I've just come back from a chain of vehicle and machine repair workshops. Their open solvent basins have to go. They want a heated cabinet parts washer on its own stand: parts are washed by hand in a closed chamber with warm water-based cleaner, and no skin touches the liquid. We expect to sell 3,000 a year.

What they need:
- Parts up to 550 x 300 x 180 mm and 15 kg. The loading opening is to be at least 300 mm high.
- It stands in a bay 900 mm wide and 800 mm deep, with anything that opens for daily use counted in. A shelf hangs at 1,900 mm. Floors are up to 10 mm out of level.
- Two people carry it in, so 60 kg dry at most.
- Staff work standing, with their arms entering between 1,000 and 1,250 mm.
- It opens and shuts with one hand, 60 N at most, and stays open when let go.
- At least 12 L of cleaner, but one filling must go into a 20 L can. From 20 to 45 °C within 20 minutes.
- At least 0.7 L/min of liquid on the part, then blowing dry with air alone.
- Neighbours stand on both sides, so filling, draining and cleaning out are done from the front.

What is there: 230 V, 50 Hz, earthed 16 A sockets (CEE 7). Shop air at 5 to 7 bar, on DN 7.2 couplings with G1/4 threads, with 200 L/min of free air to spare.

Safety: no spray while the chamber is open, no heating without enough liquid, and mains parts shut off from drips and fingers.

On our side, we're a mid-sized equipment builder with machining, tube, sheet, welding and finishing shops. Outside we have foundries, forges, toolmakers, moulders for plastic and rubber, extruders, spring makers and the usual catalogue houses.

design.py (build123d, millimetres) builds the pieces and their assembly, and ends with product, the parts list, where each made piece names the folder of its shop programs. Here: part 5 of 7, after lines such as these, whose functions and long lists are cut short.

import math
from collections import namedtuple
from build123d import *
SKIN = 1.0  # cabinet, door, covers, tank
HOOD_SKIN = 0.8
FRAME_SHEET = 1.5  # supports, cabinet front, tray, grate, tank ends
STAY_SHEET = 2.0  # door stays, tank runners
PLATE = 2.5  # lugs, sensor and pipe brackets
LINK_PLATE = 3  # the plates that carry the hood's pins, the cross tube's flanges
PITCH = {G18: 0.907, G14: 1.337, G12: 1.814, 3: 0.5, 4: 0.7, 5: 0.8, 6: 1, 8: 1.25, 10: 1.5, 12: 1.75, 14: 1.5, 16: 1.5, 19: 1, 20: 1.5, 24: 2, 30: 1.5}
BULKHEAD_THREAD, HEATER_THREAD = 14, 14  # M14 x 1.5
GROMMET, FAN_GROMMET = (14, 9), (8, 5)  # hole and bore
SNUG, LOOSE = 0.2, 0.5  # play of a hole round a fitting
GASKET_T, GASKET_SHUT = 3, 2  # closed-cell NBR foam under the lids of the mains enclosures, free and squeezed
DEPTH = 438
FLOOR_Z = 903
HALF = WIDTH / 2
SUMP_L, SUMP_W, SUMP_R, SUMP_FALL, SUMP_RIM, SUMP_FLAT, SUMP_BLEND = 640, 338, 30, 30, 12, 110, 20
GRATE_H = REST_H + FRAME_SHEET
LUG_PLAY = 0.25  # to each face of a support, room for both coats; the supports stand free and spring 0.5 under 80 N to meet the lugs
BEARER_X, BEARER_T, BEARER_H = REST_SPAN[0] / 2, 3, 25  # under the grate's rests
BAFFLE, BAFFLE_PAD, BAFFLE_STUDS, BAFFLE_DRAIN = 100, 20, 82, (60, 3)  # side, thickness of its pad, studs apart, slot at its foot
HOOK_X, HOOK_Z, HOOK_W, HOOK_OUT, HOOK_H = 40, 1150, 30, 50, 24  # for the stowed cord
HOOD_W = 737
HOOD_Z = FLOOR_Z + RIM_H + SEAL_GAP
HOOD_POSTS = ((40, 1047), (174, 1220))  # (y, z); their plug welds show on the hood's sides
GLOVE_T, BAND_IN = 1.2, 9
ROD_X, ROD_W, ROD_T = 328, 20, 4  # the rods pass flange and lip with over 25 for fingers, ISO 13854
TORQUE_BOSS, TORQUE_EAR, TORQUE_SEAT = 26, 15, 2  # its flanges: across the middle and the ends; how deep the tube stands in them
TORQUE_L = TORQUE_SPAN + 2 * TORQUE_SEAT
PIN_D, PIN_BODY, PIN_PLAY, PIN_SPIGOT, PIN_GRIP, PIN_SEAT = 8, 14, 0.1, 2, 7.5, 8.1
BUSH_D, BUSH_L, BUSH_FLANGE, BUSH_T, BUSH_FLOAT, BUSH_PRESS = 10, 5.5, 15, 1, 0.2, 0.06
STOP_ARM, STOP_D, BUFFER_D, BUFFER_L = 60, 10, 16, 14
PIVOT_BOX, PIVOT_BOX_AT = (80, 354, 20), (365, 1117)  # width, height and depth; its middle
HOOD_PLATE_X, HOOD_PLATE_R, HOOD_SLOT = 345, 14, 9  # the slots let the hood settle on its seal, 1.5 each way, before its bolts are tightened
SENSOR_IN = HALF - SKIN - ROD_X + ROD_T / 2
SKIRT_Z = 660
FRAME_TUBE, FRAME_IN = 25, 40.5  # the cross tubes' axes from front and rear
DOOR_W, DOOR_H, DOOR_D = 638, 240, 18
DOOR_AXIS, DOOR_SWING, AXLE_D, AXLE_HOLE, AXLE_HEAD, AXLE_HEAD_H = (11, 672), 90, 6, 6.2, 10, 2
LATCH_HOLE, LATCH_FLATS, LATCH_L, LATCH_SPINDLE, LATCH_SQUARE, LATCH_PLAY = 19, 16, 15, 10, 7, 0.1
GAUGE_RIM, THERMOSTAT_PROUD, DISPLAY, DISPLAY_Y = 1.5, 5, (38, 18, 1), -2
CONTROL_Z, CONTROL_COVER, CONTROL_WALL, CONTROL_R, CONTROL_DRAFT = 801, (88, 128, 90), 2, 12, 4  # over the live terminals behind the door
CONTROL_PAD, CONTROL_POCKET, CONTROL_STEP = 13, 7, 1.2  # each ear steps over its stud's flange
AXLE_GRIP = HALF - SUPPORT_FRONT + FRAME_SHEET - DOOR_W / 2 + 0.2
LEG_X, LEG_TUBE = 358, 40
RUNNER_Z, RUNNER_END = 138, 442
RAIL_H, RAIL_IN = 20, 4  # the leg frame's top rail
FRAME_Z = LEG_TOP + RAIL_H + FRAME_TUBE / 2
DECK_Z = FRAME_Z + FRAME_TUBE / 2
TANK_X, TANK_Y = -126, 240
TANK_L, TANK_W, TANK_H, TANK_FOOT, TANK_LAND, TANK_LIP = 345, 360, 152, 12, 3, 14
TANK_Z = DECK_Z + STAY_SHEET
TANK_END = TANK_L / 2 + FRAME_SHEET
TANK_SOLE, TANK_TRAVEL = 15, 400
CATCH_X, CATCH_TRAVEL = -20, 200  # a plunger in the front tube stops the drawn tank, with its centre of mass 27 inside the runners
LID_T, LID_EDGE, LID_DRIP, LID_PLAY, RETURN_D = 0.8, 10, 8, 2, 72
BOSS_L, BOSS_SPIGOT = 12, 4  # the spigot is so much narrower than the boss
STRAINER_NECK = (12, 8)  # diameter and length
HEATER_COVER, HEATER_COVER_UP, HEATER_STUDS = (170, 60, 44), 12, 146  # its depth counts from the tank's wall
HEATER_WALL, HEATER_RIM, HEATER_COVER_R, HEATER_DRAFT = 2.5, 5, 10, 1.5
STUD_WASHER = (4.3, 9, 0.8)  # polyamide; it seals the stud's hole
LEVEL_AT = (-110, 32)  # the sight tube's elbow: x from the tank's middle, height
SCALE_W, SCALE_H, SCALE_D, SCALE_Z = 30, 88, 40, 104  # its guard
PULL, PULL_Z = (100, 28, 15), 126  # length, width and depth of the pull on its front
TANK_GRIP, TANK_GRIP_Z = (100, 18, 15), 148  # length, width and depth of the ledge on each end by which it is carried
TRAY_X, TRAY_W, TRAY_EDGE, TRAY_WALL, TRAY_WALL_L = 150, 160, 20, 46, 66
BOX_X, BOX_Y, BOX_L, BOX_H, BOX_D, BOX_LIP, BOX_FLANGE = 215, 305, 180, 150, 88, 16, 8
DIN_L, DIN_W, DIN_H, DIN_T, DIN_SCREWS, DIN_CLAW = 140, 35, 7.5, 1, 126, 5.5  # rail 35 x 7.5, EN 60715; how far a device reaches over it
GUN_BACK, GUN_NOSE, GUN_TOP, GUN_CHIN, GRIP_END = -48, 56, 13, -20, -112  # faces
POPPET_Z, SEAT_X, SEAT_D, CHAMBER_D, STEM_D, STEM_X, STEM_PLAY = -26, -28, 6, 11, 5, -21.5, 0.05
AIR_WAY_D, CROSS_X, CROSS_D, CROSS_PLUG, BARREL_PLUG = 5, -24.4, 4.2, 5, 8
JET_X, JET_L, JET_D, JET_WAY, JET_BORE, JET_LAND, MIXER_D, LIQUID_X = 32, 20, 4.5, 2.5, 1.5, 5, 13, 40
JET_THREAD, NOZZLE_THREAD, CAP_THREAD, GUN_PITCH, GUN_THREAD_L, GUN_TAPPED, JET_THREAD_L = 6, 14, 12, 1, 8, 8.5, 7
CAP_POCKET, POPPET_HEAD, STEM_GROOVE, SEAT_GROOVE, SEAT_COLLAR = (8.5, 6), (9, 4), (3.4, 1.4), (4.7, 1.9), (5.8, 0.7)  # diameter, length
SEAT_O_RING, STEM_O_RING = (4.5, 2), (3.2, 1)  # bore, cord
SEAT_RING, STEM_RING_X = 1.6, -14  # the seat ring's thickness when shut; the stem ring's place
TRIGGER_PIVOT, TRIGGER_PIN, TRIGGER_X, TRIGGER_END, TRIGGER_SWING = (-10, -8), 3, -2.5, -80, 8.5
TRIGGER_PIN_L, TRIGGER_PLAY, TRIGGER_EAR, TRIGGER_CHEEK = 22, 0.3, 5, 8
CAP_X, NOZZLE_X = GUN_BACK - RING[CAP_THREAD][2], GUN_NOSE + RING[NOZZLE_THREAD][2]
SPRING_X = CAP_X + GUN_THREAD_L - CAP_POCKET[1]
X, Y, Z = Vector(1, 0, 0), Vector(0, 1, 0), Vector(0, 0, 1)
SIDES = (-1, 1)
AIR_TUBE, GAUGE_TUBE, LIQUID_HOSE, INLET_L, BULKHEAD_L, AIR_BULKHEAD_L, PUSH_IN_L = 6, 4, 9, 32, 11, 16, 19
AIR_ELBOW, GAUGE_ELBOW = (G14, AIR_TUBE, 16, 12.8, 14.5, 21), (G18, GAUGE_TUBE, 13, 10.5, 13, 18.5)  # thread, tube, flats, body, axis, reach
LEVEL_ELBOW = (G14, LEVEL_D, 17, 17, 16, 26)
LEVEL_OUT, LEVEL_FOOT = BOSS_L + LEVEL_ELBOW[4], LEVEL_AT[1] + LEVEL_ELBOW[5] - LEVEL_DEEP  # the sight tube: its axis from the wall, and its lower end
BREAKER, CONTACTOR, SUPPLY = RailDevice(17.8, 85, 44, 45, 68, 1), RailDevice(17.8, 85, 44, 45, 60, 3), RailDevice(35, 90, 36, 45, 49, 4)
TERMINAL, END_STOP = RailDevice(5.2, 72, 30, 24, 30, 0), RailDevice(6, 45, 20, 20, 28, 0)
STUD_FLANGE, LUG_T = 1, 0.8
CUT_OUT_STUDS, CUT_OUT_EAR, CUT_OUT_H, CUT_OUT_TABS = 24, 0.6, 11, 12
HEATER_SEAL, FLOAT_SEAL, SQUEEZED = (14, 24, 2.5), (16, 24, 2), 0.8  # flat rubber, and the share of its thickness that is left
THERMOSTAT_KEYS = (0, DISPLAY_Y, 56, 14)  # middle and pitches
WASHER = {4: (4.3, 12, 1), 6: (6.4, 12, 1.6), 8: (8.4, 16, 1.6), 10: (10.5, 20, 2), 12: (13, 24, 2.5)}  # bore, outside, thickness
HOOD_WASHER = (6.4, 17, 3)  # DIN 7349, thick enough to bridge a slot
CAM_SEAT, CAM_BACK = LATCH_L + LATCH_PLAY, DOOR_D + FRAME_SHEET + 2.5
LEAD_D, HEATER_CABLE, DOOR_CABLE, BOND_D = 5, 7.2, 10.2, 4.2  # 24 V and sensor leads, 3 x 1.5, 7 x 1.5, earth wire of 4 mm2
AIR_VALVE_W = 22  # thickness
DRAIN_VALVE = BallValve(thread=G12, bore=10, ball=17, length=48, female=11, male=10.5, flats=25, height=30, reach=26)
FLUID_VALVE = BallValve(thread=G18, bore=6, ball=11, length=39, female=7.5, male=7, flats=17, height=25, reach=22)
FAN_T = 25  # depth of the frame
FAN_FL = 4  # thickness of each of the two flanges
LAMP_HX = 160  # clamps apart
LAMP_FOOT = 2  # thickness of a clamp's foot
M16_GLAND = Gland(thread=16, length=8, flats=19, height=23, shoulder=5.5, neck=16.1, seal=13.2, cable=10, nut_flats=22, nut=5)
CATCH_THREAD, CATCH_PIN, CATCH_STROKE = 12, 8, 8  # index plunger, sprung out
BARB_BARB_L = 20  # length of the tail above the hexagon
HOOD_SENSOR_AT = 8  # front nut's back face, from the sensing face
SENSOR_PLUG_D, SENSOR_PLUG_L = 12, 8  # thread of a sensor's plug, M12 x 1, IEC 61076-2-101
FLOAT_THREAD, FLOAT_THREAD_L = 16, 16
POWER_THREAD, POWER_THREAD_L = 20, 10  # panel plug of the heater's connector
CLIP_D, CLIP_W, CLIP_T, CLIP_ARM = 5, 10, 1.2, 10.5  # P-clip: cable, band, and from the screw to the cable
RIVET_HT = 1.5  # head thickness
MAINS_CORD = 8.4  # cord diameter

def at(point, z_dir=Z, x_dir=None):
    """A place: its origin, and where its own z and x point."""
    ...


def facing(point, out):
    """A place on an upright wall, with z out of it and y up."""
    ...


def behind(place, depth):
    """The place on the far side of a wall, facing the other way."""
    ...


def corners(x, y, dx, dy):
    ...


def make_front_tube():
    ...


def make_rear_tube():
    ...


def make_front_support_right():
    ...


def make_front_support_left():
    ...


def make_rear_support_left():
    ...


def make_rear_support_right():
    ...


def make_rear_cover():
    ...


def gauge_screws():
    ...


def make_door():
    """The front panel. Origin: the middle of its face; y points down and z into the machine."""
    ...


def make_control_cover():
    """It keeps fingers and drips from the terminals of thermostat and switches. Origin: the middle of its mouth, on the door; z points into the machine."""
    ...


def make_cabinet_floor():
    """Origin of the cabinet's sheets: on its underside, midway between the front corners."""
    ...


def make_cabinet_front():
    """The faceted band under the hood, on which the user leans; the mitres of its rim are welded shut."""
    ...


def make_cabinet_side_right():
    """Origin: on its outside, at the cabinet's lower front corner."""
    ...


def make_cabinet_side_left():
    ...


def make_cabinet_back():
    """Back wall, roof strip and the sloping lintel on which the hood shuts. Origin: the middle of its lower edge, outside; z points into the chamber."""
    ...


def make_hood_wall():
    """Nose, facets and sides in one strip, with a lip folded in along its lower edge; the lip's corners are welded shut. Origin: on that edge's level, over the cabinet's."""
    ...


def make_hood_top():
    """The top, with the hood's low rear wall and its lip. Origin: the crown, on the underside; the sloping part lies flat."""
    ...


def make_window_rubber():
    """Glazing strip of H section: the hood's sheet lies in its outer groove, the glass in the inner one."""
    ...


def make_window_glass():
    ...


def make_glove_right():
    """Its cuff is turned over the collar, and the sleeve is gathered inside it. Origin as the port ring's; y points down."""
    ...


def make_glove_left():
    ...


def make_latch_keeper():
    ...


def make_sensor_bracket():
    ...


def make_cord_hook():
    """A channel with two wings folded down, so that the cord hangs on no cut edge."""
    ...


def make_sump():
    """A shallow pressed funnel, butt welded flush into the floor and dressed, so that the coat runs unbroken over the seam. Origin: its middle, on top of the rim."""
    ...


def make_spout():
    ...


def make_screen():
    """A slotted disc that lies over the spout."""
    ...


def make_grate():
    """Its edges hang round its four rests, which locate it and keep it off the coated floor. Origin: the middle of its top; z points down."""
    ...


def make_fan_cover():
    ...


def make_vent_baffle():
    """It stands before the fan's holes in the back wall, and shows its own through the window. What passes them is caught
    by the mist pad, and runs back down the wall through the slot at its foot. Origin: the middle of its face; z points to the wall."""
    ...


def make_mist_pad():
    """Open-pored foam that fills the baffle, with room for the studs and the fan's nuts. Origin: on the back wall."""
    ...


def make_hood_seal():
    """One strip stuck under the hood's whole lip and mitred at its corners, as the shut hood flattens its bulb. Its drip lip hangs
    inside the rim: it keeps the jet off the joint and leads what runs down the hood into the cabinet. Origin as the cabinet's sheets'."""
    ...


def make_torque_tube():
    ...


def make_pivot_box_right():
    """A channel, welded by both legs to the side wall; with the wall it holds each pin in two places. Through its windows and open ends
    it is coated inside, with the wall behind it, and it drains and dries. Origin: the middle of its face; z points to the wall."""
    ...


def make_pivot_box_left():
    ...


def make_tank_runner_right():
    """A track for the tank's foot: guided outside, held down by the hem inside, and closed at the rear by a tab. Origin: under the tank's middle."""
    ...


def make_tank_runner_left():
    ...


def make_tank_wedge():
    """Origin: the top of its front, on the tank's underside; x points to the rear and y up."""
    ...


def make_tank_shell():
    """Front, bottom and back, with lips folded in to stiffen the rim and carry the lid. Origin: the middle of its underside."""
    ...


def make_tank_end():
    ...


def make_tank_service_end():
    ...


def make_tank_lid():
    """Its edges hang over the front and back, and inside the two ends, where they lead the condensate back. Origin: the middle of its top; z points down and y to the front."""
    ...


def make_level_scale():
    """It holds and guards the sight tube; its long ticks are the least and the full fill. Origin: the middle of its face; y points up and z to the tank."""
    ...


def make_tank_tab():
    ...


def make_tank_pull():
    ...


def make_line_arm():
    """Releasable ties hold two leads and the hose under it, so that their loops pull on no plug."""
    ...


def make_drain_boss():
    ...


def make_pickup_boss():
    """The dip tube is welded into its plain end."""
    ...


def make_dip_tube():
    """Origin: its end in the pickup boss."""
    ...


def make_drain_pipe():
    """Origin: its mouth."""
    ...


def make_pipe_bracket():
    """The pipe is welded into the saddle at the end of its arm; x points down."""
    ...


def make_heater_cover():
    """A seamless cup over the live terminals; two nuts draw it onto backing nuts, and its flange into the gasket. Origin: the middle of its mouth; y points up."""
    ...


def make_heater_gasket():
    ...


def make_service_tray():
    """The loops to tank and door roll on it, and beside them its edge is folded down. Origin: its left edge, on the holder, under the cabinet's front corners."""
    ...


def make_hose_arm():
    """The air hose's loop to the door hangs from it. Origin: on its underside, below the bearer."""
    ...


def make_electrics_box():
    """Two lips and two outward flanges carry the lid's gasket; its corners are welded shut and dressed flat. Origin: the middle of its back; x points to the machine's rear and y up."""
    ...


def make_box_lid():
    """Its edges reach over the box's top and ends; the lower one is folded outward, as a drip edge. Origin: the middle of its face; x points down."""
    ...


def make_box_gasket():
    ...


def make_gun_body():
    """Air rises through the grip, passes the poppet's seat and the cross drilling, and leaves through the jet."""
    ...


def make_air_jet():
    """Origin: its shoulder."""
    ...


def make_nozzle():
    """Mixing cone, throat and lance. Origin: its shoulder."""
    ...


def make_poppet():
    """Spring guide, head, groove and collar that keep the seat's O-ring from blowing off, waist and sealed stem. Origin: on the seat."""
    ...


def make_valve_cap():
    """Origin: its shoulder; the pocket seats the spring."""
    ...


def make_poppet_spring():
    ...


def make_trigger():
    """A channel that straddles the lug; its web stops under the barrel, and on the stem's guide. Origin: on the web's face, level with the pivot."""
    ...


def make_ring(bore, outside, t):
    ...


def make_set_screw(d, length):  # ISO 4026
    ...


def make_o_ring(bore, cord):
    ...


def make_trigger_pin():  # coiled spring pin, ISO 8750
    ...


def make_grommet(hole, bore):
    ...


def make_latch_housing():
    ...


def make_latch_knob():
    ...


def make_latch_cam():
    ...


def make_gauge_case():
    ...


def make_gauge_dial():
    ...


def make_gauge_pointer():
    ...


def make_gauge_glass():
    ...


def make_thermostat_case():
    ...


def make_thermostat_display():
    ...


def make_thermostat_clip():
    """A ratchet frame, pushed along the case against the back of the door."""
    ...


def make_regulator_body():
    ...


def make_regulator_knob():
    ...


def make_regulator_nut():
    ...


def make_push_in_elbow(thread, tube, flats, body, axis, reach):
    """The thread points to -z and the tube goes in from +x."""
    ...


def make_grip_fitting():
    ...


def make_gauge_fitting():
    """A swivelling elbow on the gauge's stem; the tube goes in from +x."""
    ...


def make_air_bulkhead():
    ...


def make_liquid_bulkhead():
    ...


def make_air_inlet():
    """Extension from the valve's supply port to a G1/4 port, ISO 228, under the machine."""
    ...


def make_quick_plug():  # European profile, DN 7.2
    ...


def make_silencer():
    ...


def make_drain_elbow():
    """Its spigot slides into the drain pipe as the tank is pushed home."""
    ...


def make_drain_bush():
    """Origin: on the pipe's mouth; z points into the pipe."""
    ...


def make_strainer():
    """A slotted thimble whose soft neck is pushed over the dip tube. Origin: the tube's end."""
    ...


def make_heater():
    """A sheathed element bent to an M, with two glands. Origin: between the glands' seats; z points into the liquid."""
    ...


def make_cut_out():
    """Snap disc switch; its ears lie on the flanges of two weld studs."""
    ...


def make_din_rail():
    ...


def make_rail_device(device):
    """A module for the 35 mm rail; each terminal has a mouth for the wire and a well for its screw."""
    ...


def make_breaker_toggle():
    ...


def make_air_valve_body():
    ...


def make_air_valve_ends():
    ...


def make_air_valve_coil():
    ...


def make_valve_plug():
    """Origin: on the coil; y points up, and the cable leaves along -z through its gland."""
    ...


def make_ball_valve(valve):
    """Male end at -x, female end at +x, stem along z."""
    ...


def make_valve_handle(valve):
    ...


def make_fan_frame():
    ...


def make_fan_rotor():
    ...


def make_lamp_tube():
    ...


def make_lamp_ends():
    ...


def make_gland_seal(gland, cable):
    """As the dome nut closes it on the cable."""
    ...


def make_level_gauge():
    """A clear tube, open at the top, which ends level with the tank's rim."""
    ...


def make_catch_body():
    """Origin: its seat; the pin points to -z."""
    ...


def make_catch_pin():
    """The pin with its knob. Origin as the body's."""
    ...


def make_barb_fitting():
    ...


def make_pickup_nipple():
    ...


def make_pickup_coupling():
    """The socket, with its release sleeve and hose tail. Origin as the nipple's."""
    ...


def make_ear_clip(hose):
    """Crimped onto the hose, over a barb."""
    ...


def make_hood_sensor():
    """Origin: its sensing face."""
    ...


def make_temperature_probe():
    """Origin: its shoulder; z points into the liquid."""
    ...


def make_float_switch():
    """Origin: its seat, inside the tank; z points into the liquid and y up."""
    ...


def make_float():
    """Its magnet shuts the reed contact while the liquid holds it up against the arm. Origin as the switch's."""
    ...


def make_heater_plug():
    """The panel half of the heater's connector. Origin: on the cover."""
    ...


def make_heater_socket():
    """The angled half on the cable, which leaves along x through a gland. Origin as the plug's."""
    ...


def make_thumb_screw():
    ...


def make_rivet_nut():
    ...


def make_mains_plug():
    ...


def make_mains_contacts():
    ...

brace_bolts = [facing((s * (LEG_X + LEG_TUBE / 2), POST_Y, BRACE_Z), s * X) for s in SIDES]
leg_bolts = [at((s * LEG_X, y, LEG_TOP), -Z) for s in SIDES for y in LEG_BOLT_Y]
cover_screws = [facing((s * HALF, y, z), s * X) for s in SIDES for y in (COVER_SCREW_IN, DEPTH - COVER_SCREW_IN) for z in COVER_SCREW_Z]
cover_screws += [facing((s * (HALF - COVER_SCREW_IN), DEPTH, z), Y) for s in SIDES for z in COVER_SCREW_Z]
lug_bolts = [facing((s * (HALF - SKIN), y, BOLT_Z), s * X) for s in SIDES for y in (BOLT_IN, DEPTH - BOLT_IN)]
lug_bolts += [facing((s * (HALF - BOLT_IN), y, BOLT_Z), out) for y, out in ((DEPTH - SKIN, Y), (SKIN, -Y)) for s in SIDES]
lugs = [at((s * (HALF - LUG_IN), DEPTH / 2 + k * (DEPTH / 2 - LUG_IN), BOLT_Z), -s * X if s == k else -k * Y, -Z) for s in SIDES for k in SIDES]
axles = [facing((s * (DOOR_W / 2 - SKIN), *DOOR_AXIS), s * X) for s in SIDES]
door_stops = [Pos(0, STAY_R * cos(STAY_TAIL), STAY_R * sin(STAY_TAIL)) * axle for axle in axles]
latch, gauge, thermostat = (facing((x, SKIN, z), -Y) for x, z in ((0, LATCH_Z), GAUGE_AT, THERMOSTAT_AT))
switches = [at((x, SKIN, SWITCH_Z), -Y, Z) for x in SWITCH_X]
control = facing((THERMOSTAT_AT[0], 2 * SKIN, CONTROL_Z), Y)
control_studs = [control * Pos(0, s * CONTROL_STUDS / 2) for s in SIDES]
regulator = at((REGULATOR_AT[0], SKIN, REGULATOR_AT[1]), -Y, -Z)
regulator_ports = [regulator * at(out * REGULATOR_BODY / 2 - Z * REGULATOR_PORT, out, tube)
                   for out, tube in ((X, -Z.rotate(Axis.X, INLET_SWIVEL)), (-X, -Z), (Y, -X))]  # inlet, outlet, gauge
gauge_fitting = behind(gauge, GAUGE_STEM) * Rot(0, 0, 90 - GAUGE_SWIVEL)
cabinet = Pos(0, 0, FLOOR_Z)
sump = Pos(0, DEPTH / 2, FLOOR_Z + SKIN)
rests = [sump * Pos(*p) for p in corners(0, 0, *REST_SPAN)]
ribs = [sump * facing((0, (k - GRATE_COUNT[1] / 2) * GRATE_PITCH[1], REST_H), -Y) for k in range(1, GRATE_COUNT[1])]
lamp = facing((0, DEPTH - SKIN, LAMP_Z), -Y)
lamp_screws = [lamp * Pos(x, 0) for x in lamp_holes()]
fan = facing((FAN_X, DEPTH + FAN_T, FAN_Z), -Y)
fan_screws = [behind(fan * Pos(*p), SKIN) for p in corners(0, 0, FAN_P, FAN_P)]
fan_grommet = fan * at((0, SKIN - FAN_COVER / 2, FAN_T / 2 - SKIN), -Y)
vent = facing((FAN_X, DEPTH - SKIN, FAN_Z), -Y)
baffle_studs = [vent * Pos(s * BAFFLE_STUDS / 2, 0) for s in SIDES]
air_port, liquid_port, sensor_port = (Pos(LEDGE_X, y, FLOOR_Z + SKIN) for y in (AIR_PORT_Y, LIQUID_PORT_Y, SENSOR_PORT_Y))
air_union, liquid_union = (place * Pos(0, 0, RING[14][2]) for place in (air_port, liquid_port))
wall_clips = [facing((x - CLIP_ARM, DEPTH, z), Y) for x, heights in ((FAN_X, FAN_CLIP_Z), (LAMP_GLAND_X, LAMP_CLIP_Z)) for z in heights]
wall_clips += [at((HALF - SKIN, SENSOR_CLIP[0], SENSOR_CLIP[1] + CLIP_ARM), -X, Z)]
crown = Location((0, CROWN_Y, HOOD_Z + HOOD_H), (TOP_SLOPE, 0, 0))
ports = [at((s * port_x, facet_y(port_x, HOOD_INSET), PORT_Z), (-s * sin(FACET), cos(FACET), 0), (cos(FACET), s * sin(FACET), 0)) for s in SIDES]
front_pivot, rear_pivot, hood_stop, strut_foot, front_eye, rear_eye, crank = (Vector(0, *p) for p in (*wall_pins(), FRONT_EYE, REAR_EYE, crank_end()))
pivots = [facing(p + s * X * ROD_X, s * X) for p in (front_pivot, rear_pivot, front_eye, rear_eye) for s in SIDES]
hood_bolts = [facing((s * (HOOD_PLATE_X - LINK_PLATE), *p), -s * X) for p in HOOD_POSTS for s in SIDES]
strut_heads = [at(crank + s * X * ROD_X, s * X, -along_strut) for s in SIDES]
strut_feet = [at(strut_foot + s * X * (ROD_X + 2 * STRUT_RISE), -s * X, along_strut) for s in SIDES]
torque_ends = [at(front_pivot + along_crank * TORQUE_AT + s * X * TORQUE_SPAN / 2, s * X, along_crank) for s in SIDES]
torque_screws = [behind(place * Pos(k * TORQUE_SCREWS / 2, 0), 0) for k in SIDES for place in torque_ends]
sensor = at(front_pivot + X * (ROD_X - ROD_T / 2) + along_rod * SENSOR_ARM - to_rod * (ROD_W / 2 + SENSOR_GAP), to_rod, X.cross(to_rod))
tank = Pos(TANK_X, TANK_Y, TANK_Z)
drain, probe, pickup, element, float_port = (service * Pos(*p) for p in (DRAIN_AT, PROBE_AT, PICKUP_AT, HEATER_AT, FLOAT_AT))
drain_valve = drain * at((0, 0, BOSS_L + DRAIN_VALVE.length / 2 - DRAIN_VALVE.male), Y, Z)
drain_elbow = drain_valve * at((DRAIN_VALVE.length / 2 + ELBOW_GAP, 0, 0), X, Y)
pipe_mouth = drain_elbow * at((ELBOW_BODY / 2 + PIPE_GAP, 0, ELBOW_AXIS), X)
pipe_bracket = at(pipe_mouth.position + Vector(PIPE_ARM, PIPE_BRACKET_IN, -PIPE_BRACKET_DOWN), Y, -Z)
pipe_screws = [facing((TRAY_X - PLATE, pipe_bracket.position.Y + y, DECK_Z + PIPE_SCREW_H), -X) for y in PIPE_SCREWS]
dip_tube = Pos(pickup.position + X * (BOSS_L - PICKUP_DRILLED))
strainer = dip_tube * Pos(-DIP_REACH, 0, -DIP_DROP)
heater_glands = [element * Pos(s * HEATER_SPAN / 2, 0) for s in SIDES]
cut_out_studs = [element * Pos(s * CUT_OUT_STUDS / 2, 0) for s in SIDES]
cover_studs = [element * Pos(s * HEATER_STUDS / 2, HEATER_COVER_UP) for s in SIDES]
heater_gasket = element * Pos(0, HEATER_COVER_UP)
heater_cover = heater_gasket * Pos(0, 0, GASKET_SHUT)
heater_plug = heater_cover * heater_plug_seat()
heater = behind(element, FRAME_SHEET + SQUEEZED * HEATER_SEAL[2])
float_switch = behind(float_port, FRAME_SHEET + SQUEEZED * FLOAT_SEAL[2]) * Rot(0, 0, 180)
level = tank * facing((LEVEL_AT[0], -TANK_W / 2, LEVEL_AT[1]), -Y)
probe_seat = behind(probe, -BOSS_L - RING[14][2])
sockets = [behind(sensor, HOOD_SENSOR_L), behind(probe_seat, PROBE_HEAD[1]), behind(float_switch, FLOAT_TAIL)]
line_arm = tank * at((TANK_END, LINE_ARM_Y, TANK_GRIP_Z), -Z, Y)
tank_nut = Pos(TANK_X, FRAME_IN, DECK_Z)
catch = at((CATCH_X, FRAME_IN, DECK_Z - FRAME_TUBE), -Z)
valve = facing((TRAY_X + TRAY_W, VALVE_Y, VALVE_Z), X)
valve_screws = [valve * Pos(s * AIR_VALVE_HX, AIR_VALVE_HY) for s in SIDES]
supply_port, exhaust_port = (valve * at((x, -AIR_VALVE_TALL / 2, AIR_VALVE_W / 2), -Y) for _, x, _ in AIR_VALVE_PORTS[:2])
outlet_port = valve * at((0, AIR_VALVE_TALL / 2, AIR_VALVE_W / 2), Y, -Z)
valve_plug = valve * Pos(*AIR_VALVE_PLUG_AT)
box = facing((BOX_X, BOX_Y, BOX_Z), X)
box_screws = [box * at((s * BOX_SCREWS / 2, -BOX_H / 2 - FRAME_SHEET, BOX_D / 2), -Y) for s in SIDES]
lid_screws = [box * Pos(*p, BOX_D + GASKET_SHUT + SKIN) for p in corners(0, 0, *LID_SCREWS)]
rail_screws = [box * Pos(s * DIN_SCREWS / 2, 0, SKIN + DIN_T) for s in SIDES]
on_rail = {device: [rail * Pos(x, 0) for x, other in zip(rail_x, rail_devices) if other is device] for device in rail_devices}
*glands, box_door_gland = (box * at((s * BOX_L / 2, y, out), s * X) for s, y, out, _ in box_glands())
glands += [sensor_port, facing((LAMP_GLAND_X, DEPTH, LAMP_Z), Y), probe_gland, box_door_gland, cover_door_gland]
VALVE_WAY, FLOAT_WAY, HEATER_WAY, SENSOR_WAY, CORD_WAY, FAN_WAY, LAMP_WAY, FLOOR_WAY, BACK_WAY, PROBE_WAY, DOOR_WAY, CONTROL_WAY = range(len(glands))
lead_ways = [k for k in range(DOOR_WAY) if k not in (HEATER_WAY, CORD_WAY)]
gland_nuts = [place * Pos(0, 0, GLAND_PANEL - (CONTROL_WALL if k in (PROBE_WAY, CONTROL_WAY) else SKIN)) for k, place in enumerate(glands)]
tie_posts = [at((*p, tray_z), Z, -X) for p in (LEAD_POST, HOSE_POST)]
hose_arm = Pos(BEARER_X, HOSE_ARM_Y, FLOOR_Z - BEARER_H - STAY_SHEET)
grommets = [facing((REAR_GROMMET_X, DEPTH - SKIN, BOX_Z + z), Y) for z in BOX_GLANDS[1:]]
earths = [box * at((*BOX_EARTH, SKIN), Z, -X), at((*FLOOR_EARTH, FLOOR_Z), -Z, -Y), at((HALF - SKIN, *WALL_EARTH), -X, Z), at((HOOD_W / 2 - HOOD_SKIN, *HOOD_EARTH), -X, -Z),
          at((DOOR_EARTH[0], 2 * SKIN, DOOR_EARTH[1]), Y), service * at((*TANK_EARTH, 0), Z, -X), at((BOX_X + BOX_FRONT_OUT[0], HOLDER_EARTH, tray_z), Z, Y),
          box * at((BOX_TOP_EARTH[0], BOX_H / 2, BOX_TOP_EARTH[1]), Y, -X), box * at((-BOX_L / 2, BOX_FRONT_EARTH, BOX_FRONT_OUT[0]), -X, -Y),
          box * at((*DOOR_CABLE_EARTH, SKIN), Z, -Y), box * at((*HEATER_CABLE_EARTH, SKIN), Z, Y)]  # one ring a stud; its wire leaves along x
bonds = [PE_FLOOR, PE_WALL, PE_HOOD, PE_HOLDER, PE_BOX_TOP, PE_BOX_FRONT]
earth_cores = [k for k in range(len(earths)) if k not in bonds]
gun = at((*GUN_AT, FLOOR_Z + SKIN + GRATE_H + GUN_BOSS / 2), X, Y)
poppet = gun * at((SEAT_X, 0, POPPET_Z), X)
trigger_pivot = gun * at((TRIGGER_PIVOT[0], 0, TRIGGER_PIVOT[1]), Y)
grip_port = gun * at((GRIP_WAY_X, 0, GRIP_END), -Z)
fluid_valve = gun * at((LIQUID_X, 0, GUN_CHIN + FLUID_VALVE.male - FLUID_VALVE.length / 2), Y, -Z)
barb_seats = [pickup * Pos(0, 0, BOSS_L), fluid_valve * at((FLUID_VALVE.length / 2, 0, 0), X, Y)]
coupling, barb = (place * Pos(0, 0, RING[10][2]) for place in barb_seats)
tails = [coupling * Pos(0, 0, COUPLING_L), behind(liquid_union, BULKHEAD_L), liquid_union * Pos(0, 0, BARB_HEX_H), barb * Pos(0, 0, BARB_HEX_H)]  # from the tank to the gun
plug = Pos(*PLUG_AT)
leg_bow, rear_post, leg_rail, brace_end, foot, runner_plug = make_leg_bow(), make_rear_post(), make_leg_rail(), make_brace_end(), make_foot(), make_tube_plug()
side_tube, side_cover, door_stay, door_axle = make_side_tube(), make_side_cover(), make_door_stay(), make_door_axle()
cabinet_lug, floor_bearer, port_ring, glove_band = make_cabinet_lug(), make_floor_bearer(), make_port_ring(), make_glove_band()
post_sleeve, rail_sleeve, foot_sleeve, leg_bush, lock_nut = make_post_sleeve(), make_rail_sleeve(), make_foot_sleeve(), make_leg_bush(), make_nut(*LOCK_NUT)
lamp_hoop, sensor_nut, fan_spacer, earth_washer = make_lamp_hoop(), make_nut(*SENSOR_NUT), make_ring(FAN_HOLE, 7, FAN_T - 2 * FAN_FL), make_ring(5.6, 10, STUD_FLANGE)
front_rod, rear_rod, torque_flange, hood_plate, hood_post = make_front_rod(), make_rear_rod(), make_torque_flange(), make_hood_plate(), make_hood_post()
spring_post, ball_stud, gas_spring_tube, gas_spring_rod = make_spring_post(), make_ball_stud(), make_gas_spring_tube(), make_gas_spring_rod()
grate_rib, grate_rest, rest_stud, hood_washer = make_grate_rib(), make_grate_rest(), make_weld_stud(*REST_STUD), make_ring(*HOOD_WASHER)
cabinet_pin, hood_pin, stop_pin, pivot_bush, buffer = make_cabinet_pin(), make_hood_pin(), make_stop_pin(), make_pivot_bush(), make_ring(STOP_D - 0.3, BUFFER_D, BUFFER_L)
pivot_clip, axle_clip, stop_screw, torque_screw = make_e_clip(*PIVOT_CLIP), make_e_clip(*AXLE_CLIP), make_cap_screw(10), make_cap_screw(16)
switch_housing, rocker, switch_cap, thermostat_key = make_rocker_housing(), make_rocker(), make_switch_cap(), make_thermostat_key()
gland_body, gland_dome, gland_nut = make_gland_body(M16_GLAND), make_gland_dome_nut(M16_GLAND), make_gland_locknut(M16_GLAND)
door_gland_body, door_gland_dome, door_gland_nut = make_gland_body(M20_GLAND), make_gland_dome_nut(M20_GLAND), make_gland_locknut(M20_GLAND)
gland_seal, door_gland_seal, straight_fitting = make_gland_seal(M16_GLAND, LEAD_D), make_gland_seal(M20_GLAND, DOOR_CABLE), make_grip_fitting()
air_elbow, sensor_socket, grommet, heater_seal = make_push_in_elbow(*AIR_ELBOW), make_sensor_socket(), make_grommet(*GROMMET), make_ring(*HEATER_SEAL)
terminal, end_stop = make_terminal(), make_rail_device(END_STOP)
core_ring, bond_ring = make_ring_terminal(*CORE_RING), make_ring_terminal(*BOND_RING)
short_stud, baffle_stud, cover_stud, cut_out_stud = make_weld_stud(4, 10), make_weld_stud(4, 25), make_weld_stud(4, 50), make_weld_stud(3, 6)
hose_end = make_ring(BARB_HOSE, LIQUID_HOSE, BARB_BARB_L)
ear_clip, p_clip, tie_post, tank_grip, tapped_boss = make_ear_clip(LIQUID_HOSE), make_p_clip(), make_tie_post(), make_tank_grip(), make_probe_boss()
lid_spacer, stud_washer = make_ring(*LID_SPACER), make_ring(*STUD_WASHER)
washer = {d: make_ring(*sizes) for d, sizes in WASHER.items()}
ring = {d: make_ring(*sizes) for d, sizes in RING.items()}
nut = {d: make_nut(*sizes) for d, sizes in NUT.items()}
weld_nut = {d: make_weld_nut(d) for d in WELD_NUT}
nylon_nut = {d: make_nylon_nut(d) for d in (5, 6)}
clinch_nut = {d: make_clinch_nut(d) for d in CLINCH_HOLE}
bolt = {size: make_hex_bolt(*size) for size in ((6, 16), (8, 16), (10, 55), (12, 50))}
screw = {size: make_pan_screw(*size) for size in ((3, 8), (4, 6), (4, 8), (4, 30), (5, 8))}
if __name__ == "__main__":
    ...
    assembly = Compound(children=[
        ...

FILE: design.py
        *[place * washer[12] for place in leg_bolts],  # Leg washer
        *[place * Pos(0, 0, WASHER[12][2]) * bolt[12, 50] for place in leg_bolts],  # Leg bolt
        *[behind(place, 0) * post_sleeve for place in brace_bolts],  # Post sleeve
        *[behind(place, 0) * rail_sleeve for place in leg_bolts],  # Rail sleeve
        *[behind(place, RAIL_H) * leg_bush for place in leg_bolts],  # Leg bush
        Pos(0, FRAME_IN, FRAME_Z) * make_front_tube(),  # Front tube-1
        Pos(0, DEPTH - FRAME_IN, FRAME_Z) * make_rear_tube(),  # Rear tube-1
        *[Pos(s * LEG_X, DEPTH / 2, FRAME_Z) * side_tube for s in SIDES],  # Side tube
        Pos(SKIN - HALF, SKIN, SKIRT_Z) * make_front_support_left(),  # Front support left-1
        Pos(HALF - SKIN, SKIN, SKIRT_Z) * make_front_support_right(),  # Front support right-1
        at((SKIN - HALF, DEPTH - SKIN, SKIRT_Z), Z, -X) * make_rear_support_left(),  # Rear support left-1
        at((HALF - SKIN, DEPTH - SKIN, SKIRT_Z), Z, -X) * make_rear_support_right(),  # Rear support right-1
        cabinet * make_cabinet_floor(),  # Cabinet floor-1
        cabinet * make_cabinet_front(),  # Cabinet front-1
        Pos(-HALF, 0, FLOOR_Z) * make_cabinet_side_left(),  # Cabinet side left-1
        Pos(HALF, 0, FLOOR_Z) * make_cabinet_side_right(),  # Cabinet side right-1
        facing((0, DEPTH, FLOOR_Z), -Y) * make_cabinet_back(),  # Cabinet back-1
        sump * make_sump(),  # Sump-1
        sump * Pos(0, 0, -SUMP_FALL - SKIN) * make_spout(),  # Spout-1
        *[place * rest_stud for place in rests],  # Rest stud
        *[place * grate_rest for place in rests],  # Grate rest
        behind(sump, -GRATE_H) * make_grate(),  # Grate-1
        *[place * grate_rib for place in ribs],  # Grate rib
        *[place * cabinet_lug for place in lugs],  # Cabinet lug
        *[Pos(s * BEARER_X, DEPTH / 2, FLOOR_Z - BEARER_H / 2) * floor_bearer for s in SIDES],  # Floor bearer
        *[behind(place, FRAME_SHEET + LUG_PLAY + PLATE) * weld_nut[8] for place in lug_bolts],  # Lug nut
        *[place * washer[8] for place in lug_bolts],  # Lug washer
        *[place * Pos(0, 0, WASHER[8][2]) * bolt[8, 16] for place in lug_bolts],  # Lug bolt
        at((0, SKIN + DOOR_D, FLOOR_Z), -Z, -X) * make_latch_keeper(),  # Latch keeper-1
        cabinet * make_hood_seal(),  # Hood seal-1
        facing((SKIN + PIVOT_BOX[2] - HALF, *PIVOT_BOX_AT), -X) * make_pivot_box_left(),  # Pivot box left-1
        facing((HALF - SKIN - PIVOT_BOX[2], *PIVOT_BOX_AT), X) * make_pivot_box_right(),  # Pivot box right-1
        *[behind(place, ROD_X + SKIN - HALF) * cabinet_pin for place in pivots[:4]],  # Cabinet pin
        *[facing(hood_stop + s * X * (HALF - SKIN), -s * X) * stop_pin for s in SIDES],  # Stop pin
        *[facing(strut_foot + s * X * (HALF - SKIN), -s * X) * spring_post for s in SIDES],  # Spring post
        *[facing(hood_stop + s * X * (ROD_X + (BUFFER_L - ROD_T) / 2), -s * X) * buffer for s in SIDES],  # Buffer
        *[at(front_pivot + X * x, X, front_eye - front_pivot) * front_rod for x in (-ROD_X, ROD_X - ROD_T)],  # Front rod
        *[at(rear_pivot + X * x, X, rear_eye - rear_pivot) * rear_rod for x in (-ROD_X, ROD_X - ROD_T)],  # Rear rod
        *[place * pivot_bush for place in pivots],  # Pivot bush
        *[behind(place, BUSH_L - BUSH_T + BUSH_FLOAT) * washer[8] for place in pivots],  # Pivot washer
        *[behind(place, PIN_GRIP - BUSH_T - BUSH_FLOAT) * pivot_clip for place in pivots],  # Pivot clip
        torque_ends[1] * Pos(0, 0, TORQUE_SEAT - TORQUE_L) * make_torque_tube(),  # Torque tube-1
        *[place * torque_flange for place in torque_ends],  # Torque flange
        *[place * torque_screw for place in torque_screws],  # Torque screw
        *[behind(place, LINK_PLATE + ROD_T) * nylon_nut[5] for place in torque_screws],  # Torque nut
        *[place * ball_stud for place in strut_heads + strut_feet],  # Ball stud
        *[place * gas_spring_tube for place in strut_heads],  # Gas spring tube
        *[place * gas_spring_rod for place in strut_feet],  # Gas spring rod
        *[behind(place, ROD_T) * nylon_nut[6] for place in strut_heads],  # Crank nut
        Pos(0, 0, HOOD_Z) * make_hood_wall(),  # Hood wall-1
        crown * make_hood_top(),  # Hood top-1
        crown * make_window_rubber(),  # Window rubber-1
        crown * make_window_glass(),  # Window-1
        *[facing(front_eye + X * x, X) * hood_plate for x in (-HOOD_PLATE_X, HOOD_PLATE_X - LINK_PLATE)],  # Hood plate
        *[behind(place, ROD_X + LINK_PLATE - HOOD_PLATE_X) * hood_pin for place in pivots[4:]],  # Hood pin
        *[facing((s * (HOOD_W / 2 - HOOD_SKIN), *p), -s * X) * hood_post for p in HOOD_POSTS for s in SIDES],  # Hood post
        *[place * hood_washer for place in hood_bolts],  # Hood washer
        *[place * Pos(0, 0, HOOD_WASHER[2]) * bolt[6, 16] for place in hood_bolts],  # Hood bolt
        *[place * port_ring for place in ports],  # Port ring
        ports[0] * make_glove_left(),  # Glove left-1
        ports[1] * make_glove_right(),  # Glove right-1
        *[place * Pos(0, 0, BAND_IN) * glove_band for place in ports],  # Glove band

        *[at((s * LEG_X, RUNNER_END, RUNNER_Z), Y) * runner_plug for s in SIDES],  # Tube plug
        Pos(TANK_X - TANK_END + TANK_SOLE / 2, TANK_Y, DECK_Z) * make_tank_runner_left(),  # Tank runner left-1
        Pos(TANK_X + TANK_END - TANK_SOLE / 2, TANK_Y, DECK_Z) * make_tank_runner_right(),  # Tank runner right-1
        behind(catch, 0) * leg_bush,  # Catch bush-1
        catch * make_catch_body(),  # Catch body-1
        catch * make_catch_pin(),  # Catch pin-1
        Pos(TRAY_X, 0, DECK_Z) * make_service_tray(),  # Service tray-1
        *[place * tie_post for place in tie_posts],  # Tie post
        hose_arm * make_hose_arm(),  # Hose arm-1
        tank_nut * make_rivet_nut(),  # Rivet nut-1
        *[facing((s * (HALF - SKIN), DEPTH / 2, SKIRT_Z), s * X) * side_cover for s in SIDES],  # Side cover
        facing((0, DEPTH, SKIRT_Z), -Y) * make_rear_cover(),  # Rear cover-1

        *[behind(place, SKIN + FRAME_SHEET) * clinch_nut[4] for place in cover_screws],  # Cover nut
        *[place * screw[4, 6] for place in cover_screws],  # Cover screw
        *[place * grommet for place in grommets],  # Grommet

        at((0, SKIN, SKIRT_Z + DOOR_H / 2), Y) * make_door(),  # Door-1
        *[facing((x, *DOOR_AXIS), X) * door_stay for x in (SKIN - DOOR_W / 2, DOOR_W / 2 - SKIN - STAY_SHEET)],  # Door stay
        *[place * stop_screw for place in door_stops],  # Stop screw
        *[behind(place, STAY_SHEET) * nylon_nut[5] for place in door_stops],  # Stop nut
        *[place * door_axle for place in axles],  # Door axle
        *[place * Pos(0, 0, SKIN + SNUG) * washer[6] for place in axles],  # Axle washer
        *[place * Pos(0, 0, AXLE_GRIP) * axle_clip for place in axles],  # Axle clip
        latch * make_latch_housing(),  # Latch housing-1
        latch * make_latch_knob(),  # Latch knob-1
        behind(latch, SKIN) * nut[LATCH_HOLE],  # Latch nut-1
        latch * make_latch_cam(),  # Latch cam-1
        behind(latch, CAM_BACK) * washer[4],  # Cam washer-1
        behind(latch, CAM_BACK + WASHER[4][2]) * screw[4, 8],  # Cam screw-1
        gauge * make_gauge_case(),  # Gauge case-1
        gauge * make_gauge_dial(),  # Gauge dial-1
        gauge * make_gauge_pointer(),  # Gauge pointer-1
        gauge * make_gauge_glass(),  # Gauge glass-1
        *[gauge * Pos(*p, GAUGE_RIM) * screw[3, 8] for p in gauge_screws()],  # Gauge screw
        *[behind(gauge * Pos(*p), SKIN) * nut[3] for p in gauge_screws()],  # Gauge nut
        gauge_fitting * make_gauge_fitting(),  # Gauge fitting-1
        thermostat * make_thermostat_case(),  # Thermostat case-1
        thermostat * make_thermostat_display(),  # Thermostat display-1
        *[thermostat * Pos(*p, THERMOSTAT_PROUD) * thermostat_key for p in corners(*THERMOSTAT_KEYS)],  # Thermostat key
        thermostat * make_thermostat_clip(),  # Thermostat clip-1
        *[place * switch_housing for place in switches],  # Switch housing
        *[place * rocker for place in switches],  # Rocker
        *[place * switch_cap for place in switches],  # Splash cap
        control * make_control_cover(),  # Control cover-1
        *[place * short_stud for place in control_studs],  # Control stud
        *[place * Pos(0, 0, CONTROL_STEP + CONTROL_WALL) * washer[4] for place in control_studs],  # Control washer
        *[place * Pos(0, 0, CONTROL_STEP + CONTROL_WALL + WASHER[4][2]) * nut[4] for place in control_studs],  # Control nut
        regulator * make_regulator_body(),  # Regulator body-1
        regulator * make_regulator_knob(),  # Regulator knob-1
        regulator * make_regulator_nut(),  # Regulator nut-1
        *[place * air_elbow for place in regulator_ports[:2]],  # Air elbow
        regulator_ports[2] * make_push_in_elbow(*GAUGE_ELBOW),  # Gauge elbow-1

        sump * Pos(0, 0, -SUMP_FALL) * make_screen(),  # Screen-1
        Pos(HOOK_X, DEPTH + HOOK_OUT / 2, HOOK_Z) * make_cord_hook(),  # Cord hook-1
        *[lamp * Pos(s * LAMP_HX / 2, 0) * lamp_hoop for s in SIDES],  # Lamp hoop
        lamp * make_lamp_tube(),  # Lamp tube-1
        lamp * make_lamp_ends(),  # Lamp ends-1
        *[place * Pos(0, 0, LAMP_FOOT) * screw[5, 8] for place in lamp_screws],  # Lamp screw
        *[behind(place, SKIN) * clinch_nut[5] for place in lamp_screws],  # Lamp nut
        fan * make_fan_frame(),  # Fan frame-1
        fan * make_fan_rotor(),  # Fan rotor-1
        fan * Pos(0, 0, -SKIN) * make_fan_cover(),  # Fan cover-1
        fan_grommet * make_grommet(*FAN_GROMMET),  # Fan grommet-1
        *[behind(place, SKIN + FAN_FL) * fan_spacer for place in fan_screws],  # Fan spacer
        *[place * screw[4, 30] for place in fan_screws],  # Fan screw
        *[behind(place, FAN_T + 2 * SKIN) * clinch_nut[4] for place in fan_screws],  # Fan nut
        *[place * baffle_stud for place in baffle_studs],  # Baffle stud
        vent * make_mist_pad(),  # Mist pad-1
        facing(vent.position - Y * (BAFFLE_PAD + SKIN), Y) * make_vent_baffle(),  # Vent baffle-1
        *[place * Pos(0, 0, BAFFLE_PAD + SKIN) * nut[4] for place in baffle_studs],  # Baffle nut
        behind(sensor, HOOD_SENSOR_AT) * Pos(0, -SENSOR_IN) * make_sensor_bracket(),  # Sensor bracket-1
        sensor * make_hood_sensor(),  # Hood sensor-1
        *[place * sensor_nut for place in (sensor * Pos(0, 0, -HOOD_SENSOR_AT), behind(sensor, HOOD_SENSOR_AT + PLATE))],  # Sensor nut
        *[place * sensor_socket for place in sockets],  # Sensor socket
        *[place * ring[BULKHEAD_THREAD] for place in (air_port, liquid_port)],  # Bulkhead ring
        air_union * make_air_bulkhead(),  # Air bulkhead-1
        liquid_union * make_liquid_bulkhead(),  # Liquid bulkhead-1
        *[behind(place, SKIN) * nut[BULKHEAD_THREAD] for place in (air_port, liquid_port)],  # Bulkhead nut
        *[place * short_stud for place in wall_clips],  # Clip stud
        *[place * Pos(0, 0, STUD_FLANGE) * p_clip for place in wall_clips],  # Cable clip
        *[place * Pos(0, 0, STUD_FLANGE + 2 * CLIP_T) * washer[4] for place in wall_clips],  # Clip washer
        *[place * Pos(0, 0, STUD_FLANGE + 2 * CLIP_T + WASHER[4][2]) * nut[4] for place in wall_clips],  # Clip nut

        tank * Pos(0, 0, TANK_FOOT) * make_tank_shell(),  # Tank shell-1
        tank * at((-TANK_END, 0, 0), Z, -Y) * make_tank_end(),  # Tank end-1
        tank * at((TANK_END, 0, 0), Z, Y) * make_tank_service_end(),  # Tank service end-1
        behind(tank, -TANK_H - LID_T) * make_tank_lid(),  # Tank lid-1
        at((TANK_X, TANK_Y - TANK_W / 2, DECK_Z + RIVET_HT), Z, -X) * make_tank_tab(),  # Tank tab-1
        tank * at((0, -(TANK_W + PULL[1]) / 2, PULL_Z), -Z) * make_tank_pull(),  # Tank pull-1
        *[tank * at((s * TANK_END, 0, TANK_GRIP_Z), -Z, s * Y) * tank_grip for s in SIDES],  # Tank grip
        line_arm * make_line_arm(),  # Line arm-1
        facing((CATCH_X, FRAME_IN + CATCH_PIN / 2 + CATCH_TRAVEL, TANK_Z + TANK_FOOT), X) * make_tank_wedge(),  # Tank wedge-1
        tank_nut * Pos(0, 0, RIVET_HT + FRAME_SHEET) * make_thumb_screw(),  # Thumb screw-1
        drain * make_drain_boss(),  # Drain boss-1
        drain_valve * make_ball_valve(DRAIN_VALVE),  # Drain valve-1
        drain_valve * Rot(0, 0, 90) * make_valve_handle(DRAIN_VALVE),  # Drain handle-1
        drain_elbow * make_drain_elbow(),  # Drain elbow-1
        Pos(pipe_mouth.position) * make_drain_pipe(),  # Drain pipe-1
        pipe_mouth * make_drain_bush(),  # Drain bush-1
        pipe_bracket * make_pipe_bracket(),  # Pipe bracket-1
        *[place * screw[4, 8] for place in pipe_screws],  # Bracket screw
        *[behind(place, PLATE + FRAME_SHEET) * clinch_nut[4] for place in pipe_screws],  # Bracket nut
        probe * tapped_boss,  # Probe boss-1
        probe * Pos(0, 0, BOSS_L) * ring[14],  # Probe ring-1
        probe_seat * make_temperature_probe(),  # Temperature probe-1
        float_switch * make_float_switch(),  # Float switch-1
        float_switch * make_float(),  # Float-1
        behind(float_port, FRAME_SHEET) * make_ring(*FLOAT_SEAL),  # Float seal-1
        float_port * nut[FLOAT_THREAD],  # Float nut-1
        pickup * make_pickup_boss(),  # Pickup boss-1
        dip_tube * make_dip_tube(),  # Dip tube-1
        strainer * make_strainer(),  # Strainer-1
        strainer * Pos(0, 0, STRAINER_NECK[1] / 2) * make_ear_clip(STRAINER_NECK[0]),  # Strainer clip-1
        *[place * ring[10] for place in barb_seats],  # Barb ring
        coupling * make_pickup_nipple(),  # Pickup nipple-1
        coupling * make_pickup_coupling(),  # Pickup coupling-1
        *[place * hose_end for place in tails],  # Hose end
        *[place * Pos(0, 0, BARB_BARB_L / 2) * ear_clip for place in tails],  # Hose clip
        heater * make_heater(),  # Heater-1
        *[behind(place, FRAME_SHEET) * heater_seal for place in heater_glands],  # Heater seal
        *[place * nut[HEATER_THREAD] for place in heater_glands],  # Heater nut
        element * make_cut_out(),  # Thermal cut-out-1
        *[place * cut_out_stud for place in cut_out_studs],  # Cut-out stud
        *[place * Pos(0, 0, STUD_FLANGE + CUT_OUT_EAR) * nut[3] for place in cut_out_studs],  # Cut-out nut
        *[place * cover_stud for place in cover_studs],  # Cover stud
        *[behind(place, HEATER_WALL - HEATER_COVER[2]) * nut[4] for place in cover_studs],  # Backing nut
        heater_gasket * make_heater_gasket(),  # Heater gasket-1
        heater_cover * make_heater_cover(),  # Heater cover-1
        *[place * Pos(0, 0, HEATER_COVER[2]) * stud_washer for place in cover_studs],  # Stud washer
        *[place * Pos(0, 0, HEATER_COVER[2] + STUD_WASHER[2]) * nut[4] for place in cover_studs],  # Stud nut
        heater_plug * make_heater_plug(),  # Heater plug-1
        behind(heater_plug, HEATER_WALL) * nut[POWER_THREAD],  # Plug nut-1
        heater_plug * make_heater_socket(),  # Heater socket-1
        level * tapped_boss,  # Level boss-1
        level * at((0, 0, BOSS_L), Z, Y) * make_push_in_elbow(*LEVEL_ELBOW),  # Level elbow-1
        tank * Pos(LEVEL_AT[0], -TANK_W / 2 - LEVEL_OUT, LEVEL_FOOT) * make_level_gauge(),  # Level gauge-1
        tank * facing((LEVEL_AT[0], -TANK_W / 2 - SCALE_D, SCALE_Z), Y) * make_level_scale(),  # Level scale-1

        valve * make_air_valve_body(),  # Air valve body-1
        valve * make_air_valve_ends(),  # Air valve ends-1
        valve * make_air_valve_coil(),  # Air valve coil-1
        valve_plug * make_valve_plug(),  # Valve plug-1
        *[place * Pos(0, 0, AIR_VALVE_W) * screw[4, 30] for place in valve_screws],  # Valve screw
        *[behind(place, FRAME_SHEET) * clinch_nut[4] for place in valve_screws],  # Valve nut
        supply_port * make_air_inlet(),  # Air inlet-1
        supply_port * Pos(0, 0, INLET_L) * make_quick_plug(),  # Coupling nipple-1
        exhaust_port * make_silencer(),  # Silencer-1
        outlet_port * straight_fitting,  # Valve fitting-1
        box * make_electrics_box(),  # Electrics box-1
        box * Pos(0, 0, BOX_D - (GASKET_T - GASKET_SHUT) / 2) * make_box_gasket(),  # Box gasket-1
        *[behind(place, SKIN) * lid_spacer for place in lid_screws],  # Lid spacer
        behind(box, -BOX_D - GASKET_SHUT - SKIN) * Rot(0, 0, 90) * make_box_lid(),  # Box lid-1
        *[place * screw[4, 6] for place in box_screws + rail_screws],  # Box screw
        *[place * screw[4, 8] for place in lid_screws],  # Lid screw
        *[behind(place, t + SKIN) * clinch_nut[4] for places, t in ((box_screws, FRAME_SHEET), (rail_screws, DIN_T), (lid_screws, SKIN + GASKET_SHUT)) for place in places],  # Box nut
        box * Pos(0, 0, SKIN) * make_din_rail(),  # Mounting rail-1
        *[place * end_stop for place in on_rail[END_STOP]],  # End stop
        on_rail[CONTACTOR][0] * make_rail_device(CONTACTOR),  # Contactor-1
        *[place * terminal for place in on_rail[TERMINAL]],  # Terminal
        on_rail[SUPPLY][0] * make_rail_device(SUPPLY),  # Power supply-1
        on_rail[BREAKER][0] * make_rail_device(BREAKER),  # Circuit breaker-1
        on_rail[BREAKER][0] * Pos(0, 0, BREAKER.depth + DIN_CLAW) * make_breaker_toggle(),  # Breaker toggle-1
        *[place * gland_body for place in glands[:DOOR_WAY]],  # Gland body
        *[glands[k] * gland_seal for k in lead_ways],  # Gland seal
        glands[HEATER_WAY] * make_gland_seal(M16_GLAND, HEATER_CABLE),  # Heater gland seal-1
        glands[CORD_WAY] * make_gland_seal(M16_GLAND, MAINS_CORD),  # Cord gland seal-1
        *[place * gland_dome for place in glands[:DOOR_WAY]],  # Gland dome
        *[place * gland_nut for place in gland_nuts[:DOOR_WAY]],  # Gland locknut
        *[place * door_gland_body for place in glands[DOOR_WAY:]],  # Door gland body
        *[place * door_gland_seal for place in glands[DOOR_WAY:]],  # Door gland seal
        *[place * door_gland_dome for place in glands[DOOR_WAY:]],  # Door gland dome
        *[place * door_gland_nut for place in gland_nuts[DOOR_WAY:]],  # Door gland locknut
        *[place * short_stud for place in earths],  # Earth stud
        *[place * earth_washer for place in earths],  # Earth washer
        *[earths[k] * Pos(0, 0, STUD_FLANGE) * core_ring for k in earth_cores],  # Earth terminal
        *[earths[k] * Pos(0, 0, STUD_FLANGE) * bond_ring for k in bonds],  # Bond terminal
        *[place * Pos(0, 0, STUD_FLANGE + LUG_T) * nut[4] for place in earths],  # Earth nut
        plug * make_mains_plug(),  # Mains plug-1
        plug * make_mains_contacts(),  # Mains contacts-1

        gun * make_gun_body(),  # Gun body-1
        gun * Pos(CROSS_X, 0, GUN_TOP) * make_set_screw(CROSS_PLUG, CROSS_PLUG),  # Cross plug-1
        gun * at((GUN_BACK, 0, 0), -X) * make_set_screw(BARREL_PLUG, BARREL_PLUG),  # Barrel plug-1
        gun * at((JET_X, 0, 0), X) * make_air_jet(),  # Air jet-1
        gun * at((GUN_NOSE, 0, 0), X) * ring[NOZZLE_THREAD],  # Nozzle ring-1
        gun * at((NOZZLE_X, 0, 0), X) * make_nozzle(),  # Nozzle-1
        poppet * make_poppet(),  # Poppet-1
        poppet * Pos(0, 0, SEAT_GROOVE[1] / 2 - SEAT_RING) * make_o_ring(*SEAT_O_RING),  # Seat O-ring-1
        poppet * Pos(0, 0, STEM_RING_X - SEAT_X) * make_o_ring(*STEM_O_RING),  # Stem O-ring-1
        poppet * Pos(0, 0, SPRING_X - SEAT_X) * make_poppet_spring(),  # Poppet spring-1
        gun * at((GUN_BACK, 0, POPPET_Z), -X) * ring[CAP_THREAD],  # Cap ring-1
        gun * at((CAP_X, 0, POPPET_Z), -X) * make_valve_cap(),  # Valve cap-1
        gun * at((TRIGGER_X + FRAME_SHEET, 0, TRIGGER_PIVOT[1]), -X, -Z) * make_trigger(),  # Trigger-1
        trigger_pivot * Pos(0, 0, -TRIGGER_PIN_L / 2) * make_trigger_pin(),  # Trigger pin-1
        grip_port * make_grip_fitting(),  # Grip fitting-1
        fluid_valve * make_ball_valve(FLUID_VALVE),  # Fluid valve-1
        fluid_valve * make_valve_handle(FLUID_VALVE),  # Fluid handle-1
        barb * make_barb_fitting(),  # Hose barb-1
    ])

    # ------------------------------------------------------------ pieces
    BLACK, RED, STEEL, NICKEL, PLASTIC, RUBBER = "#1c1c1e paint", "#d8232f paint", "stainless steel", "nickel", "black plastic", "black rubber"

    def thread(male, d, start, end, pitch=None):
        """A thread between two points, or between two heights on the z axis."""
        start, end = ([0, 0, p] if isinstance(p, (int, float)) else list(p) for p in (start, end))
        return {"male": male, "d": d, "pitch": pitch or PITCH[d], "from": start, "to": end}

    def valve_threads(valve):
        """Set with thread sealant, so that the handle can be turned to its place."""
        return [thread(s < 0, valve.thread, s * X * valve.length / 2, s * X * (valve.length / 2 - deep)) for s, deep in zip(SIDES, (valve.male, valve.female))]

    def made(material, finish, *names):
        return {name: {"folder": name.lower().replace(" ", "_"), "material": material, "finish": finish} for name in names}

    def unit(name, material, finish, grams, *threads):
        return {"bought": name, "material": material, "finish": finish, "grams": grams, **({"threads": list(threads)} if threads else {})}

    def standard(name, *names):
        return {piece: {"bought": name} for piece in names}

    def plug_thread(tail):
        return thread(True, SENSOR_PLUG_D, SENSOR_PLUG_L - tail, -tail, 1)

    def stainless(name, *names):  # grade A2
        return {piece: {"bought": name, "material": "stainless steel 304", "finish": STEEL} for piece in names}
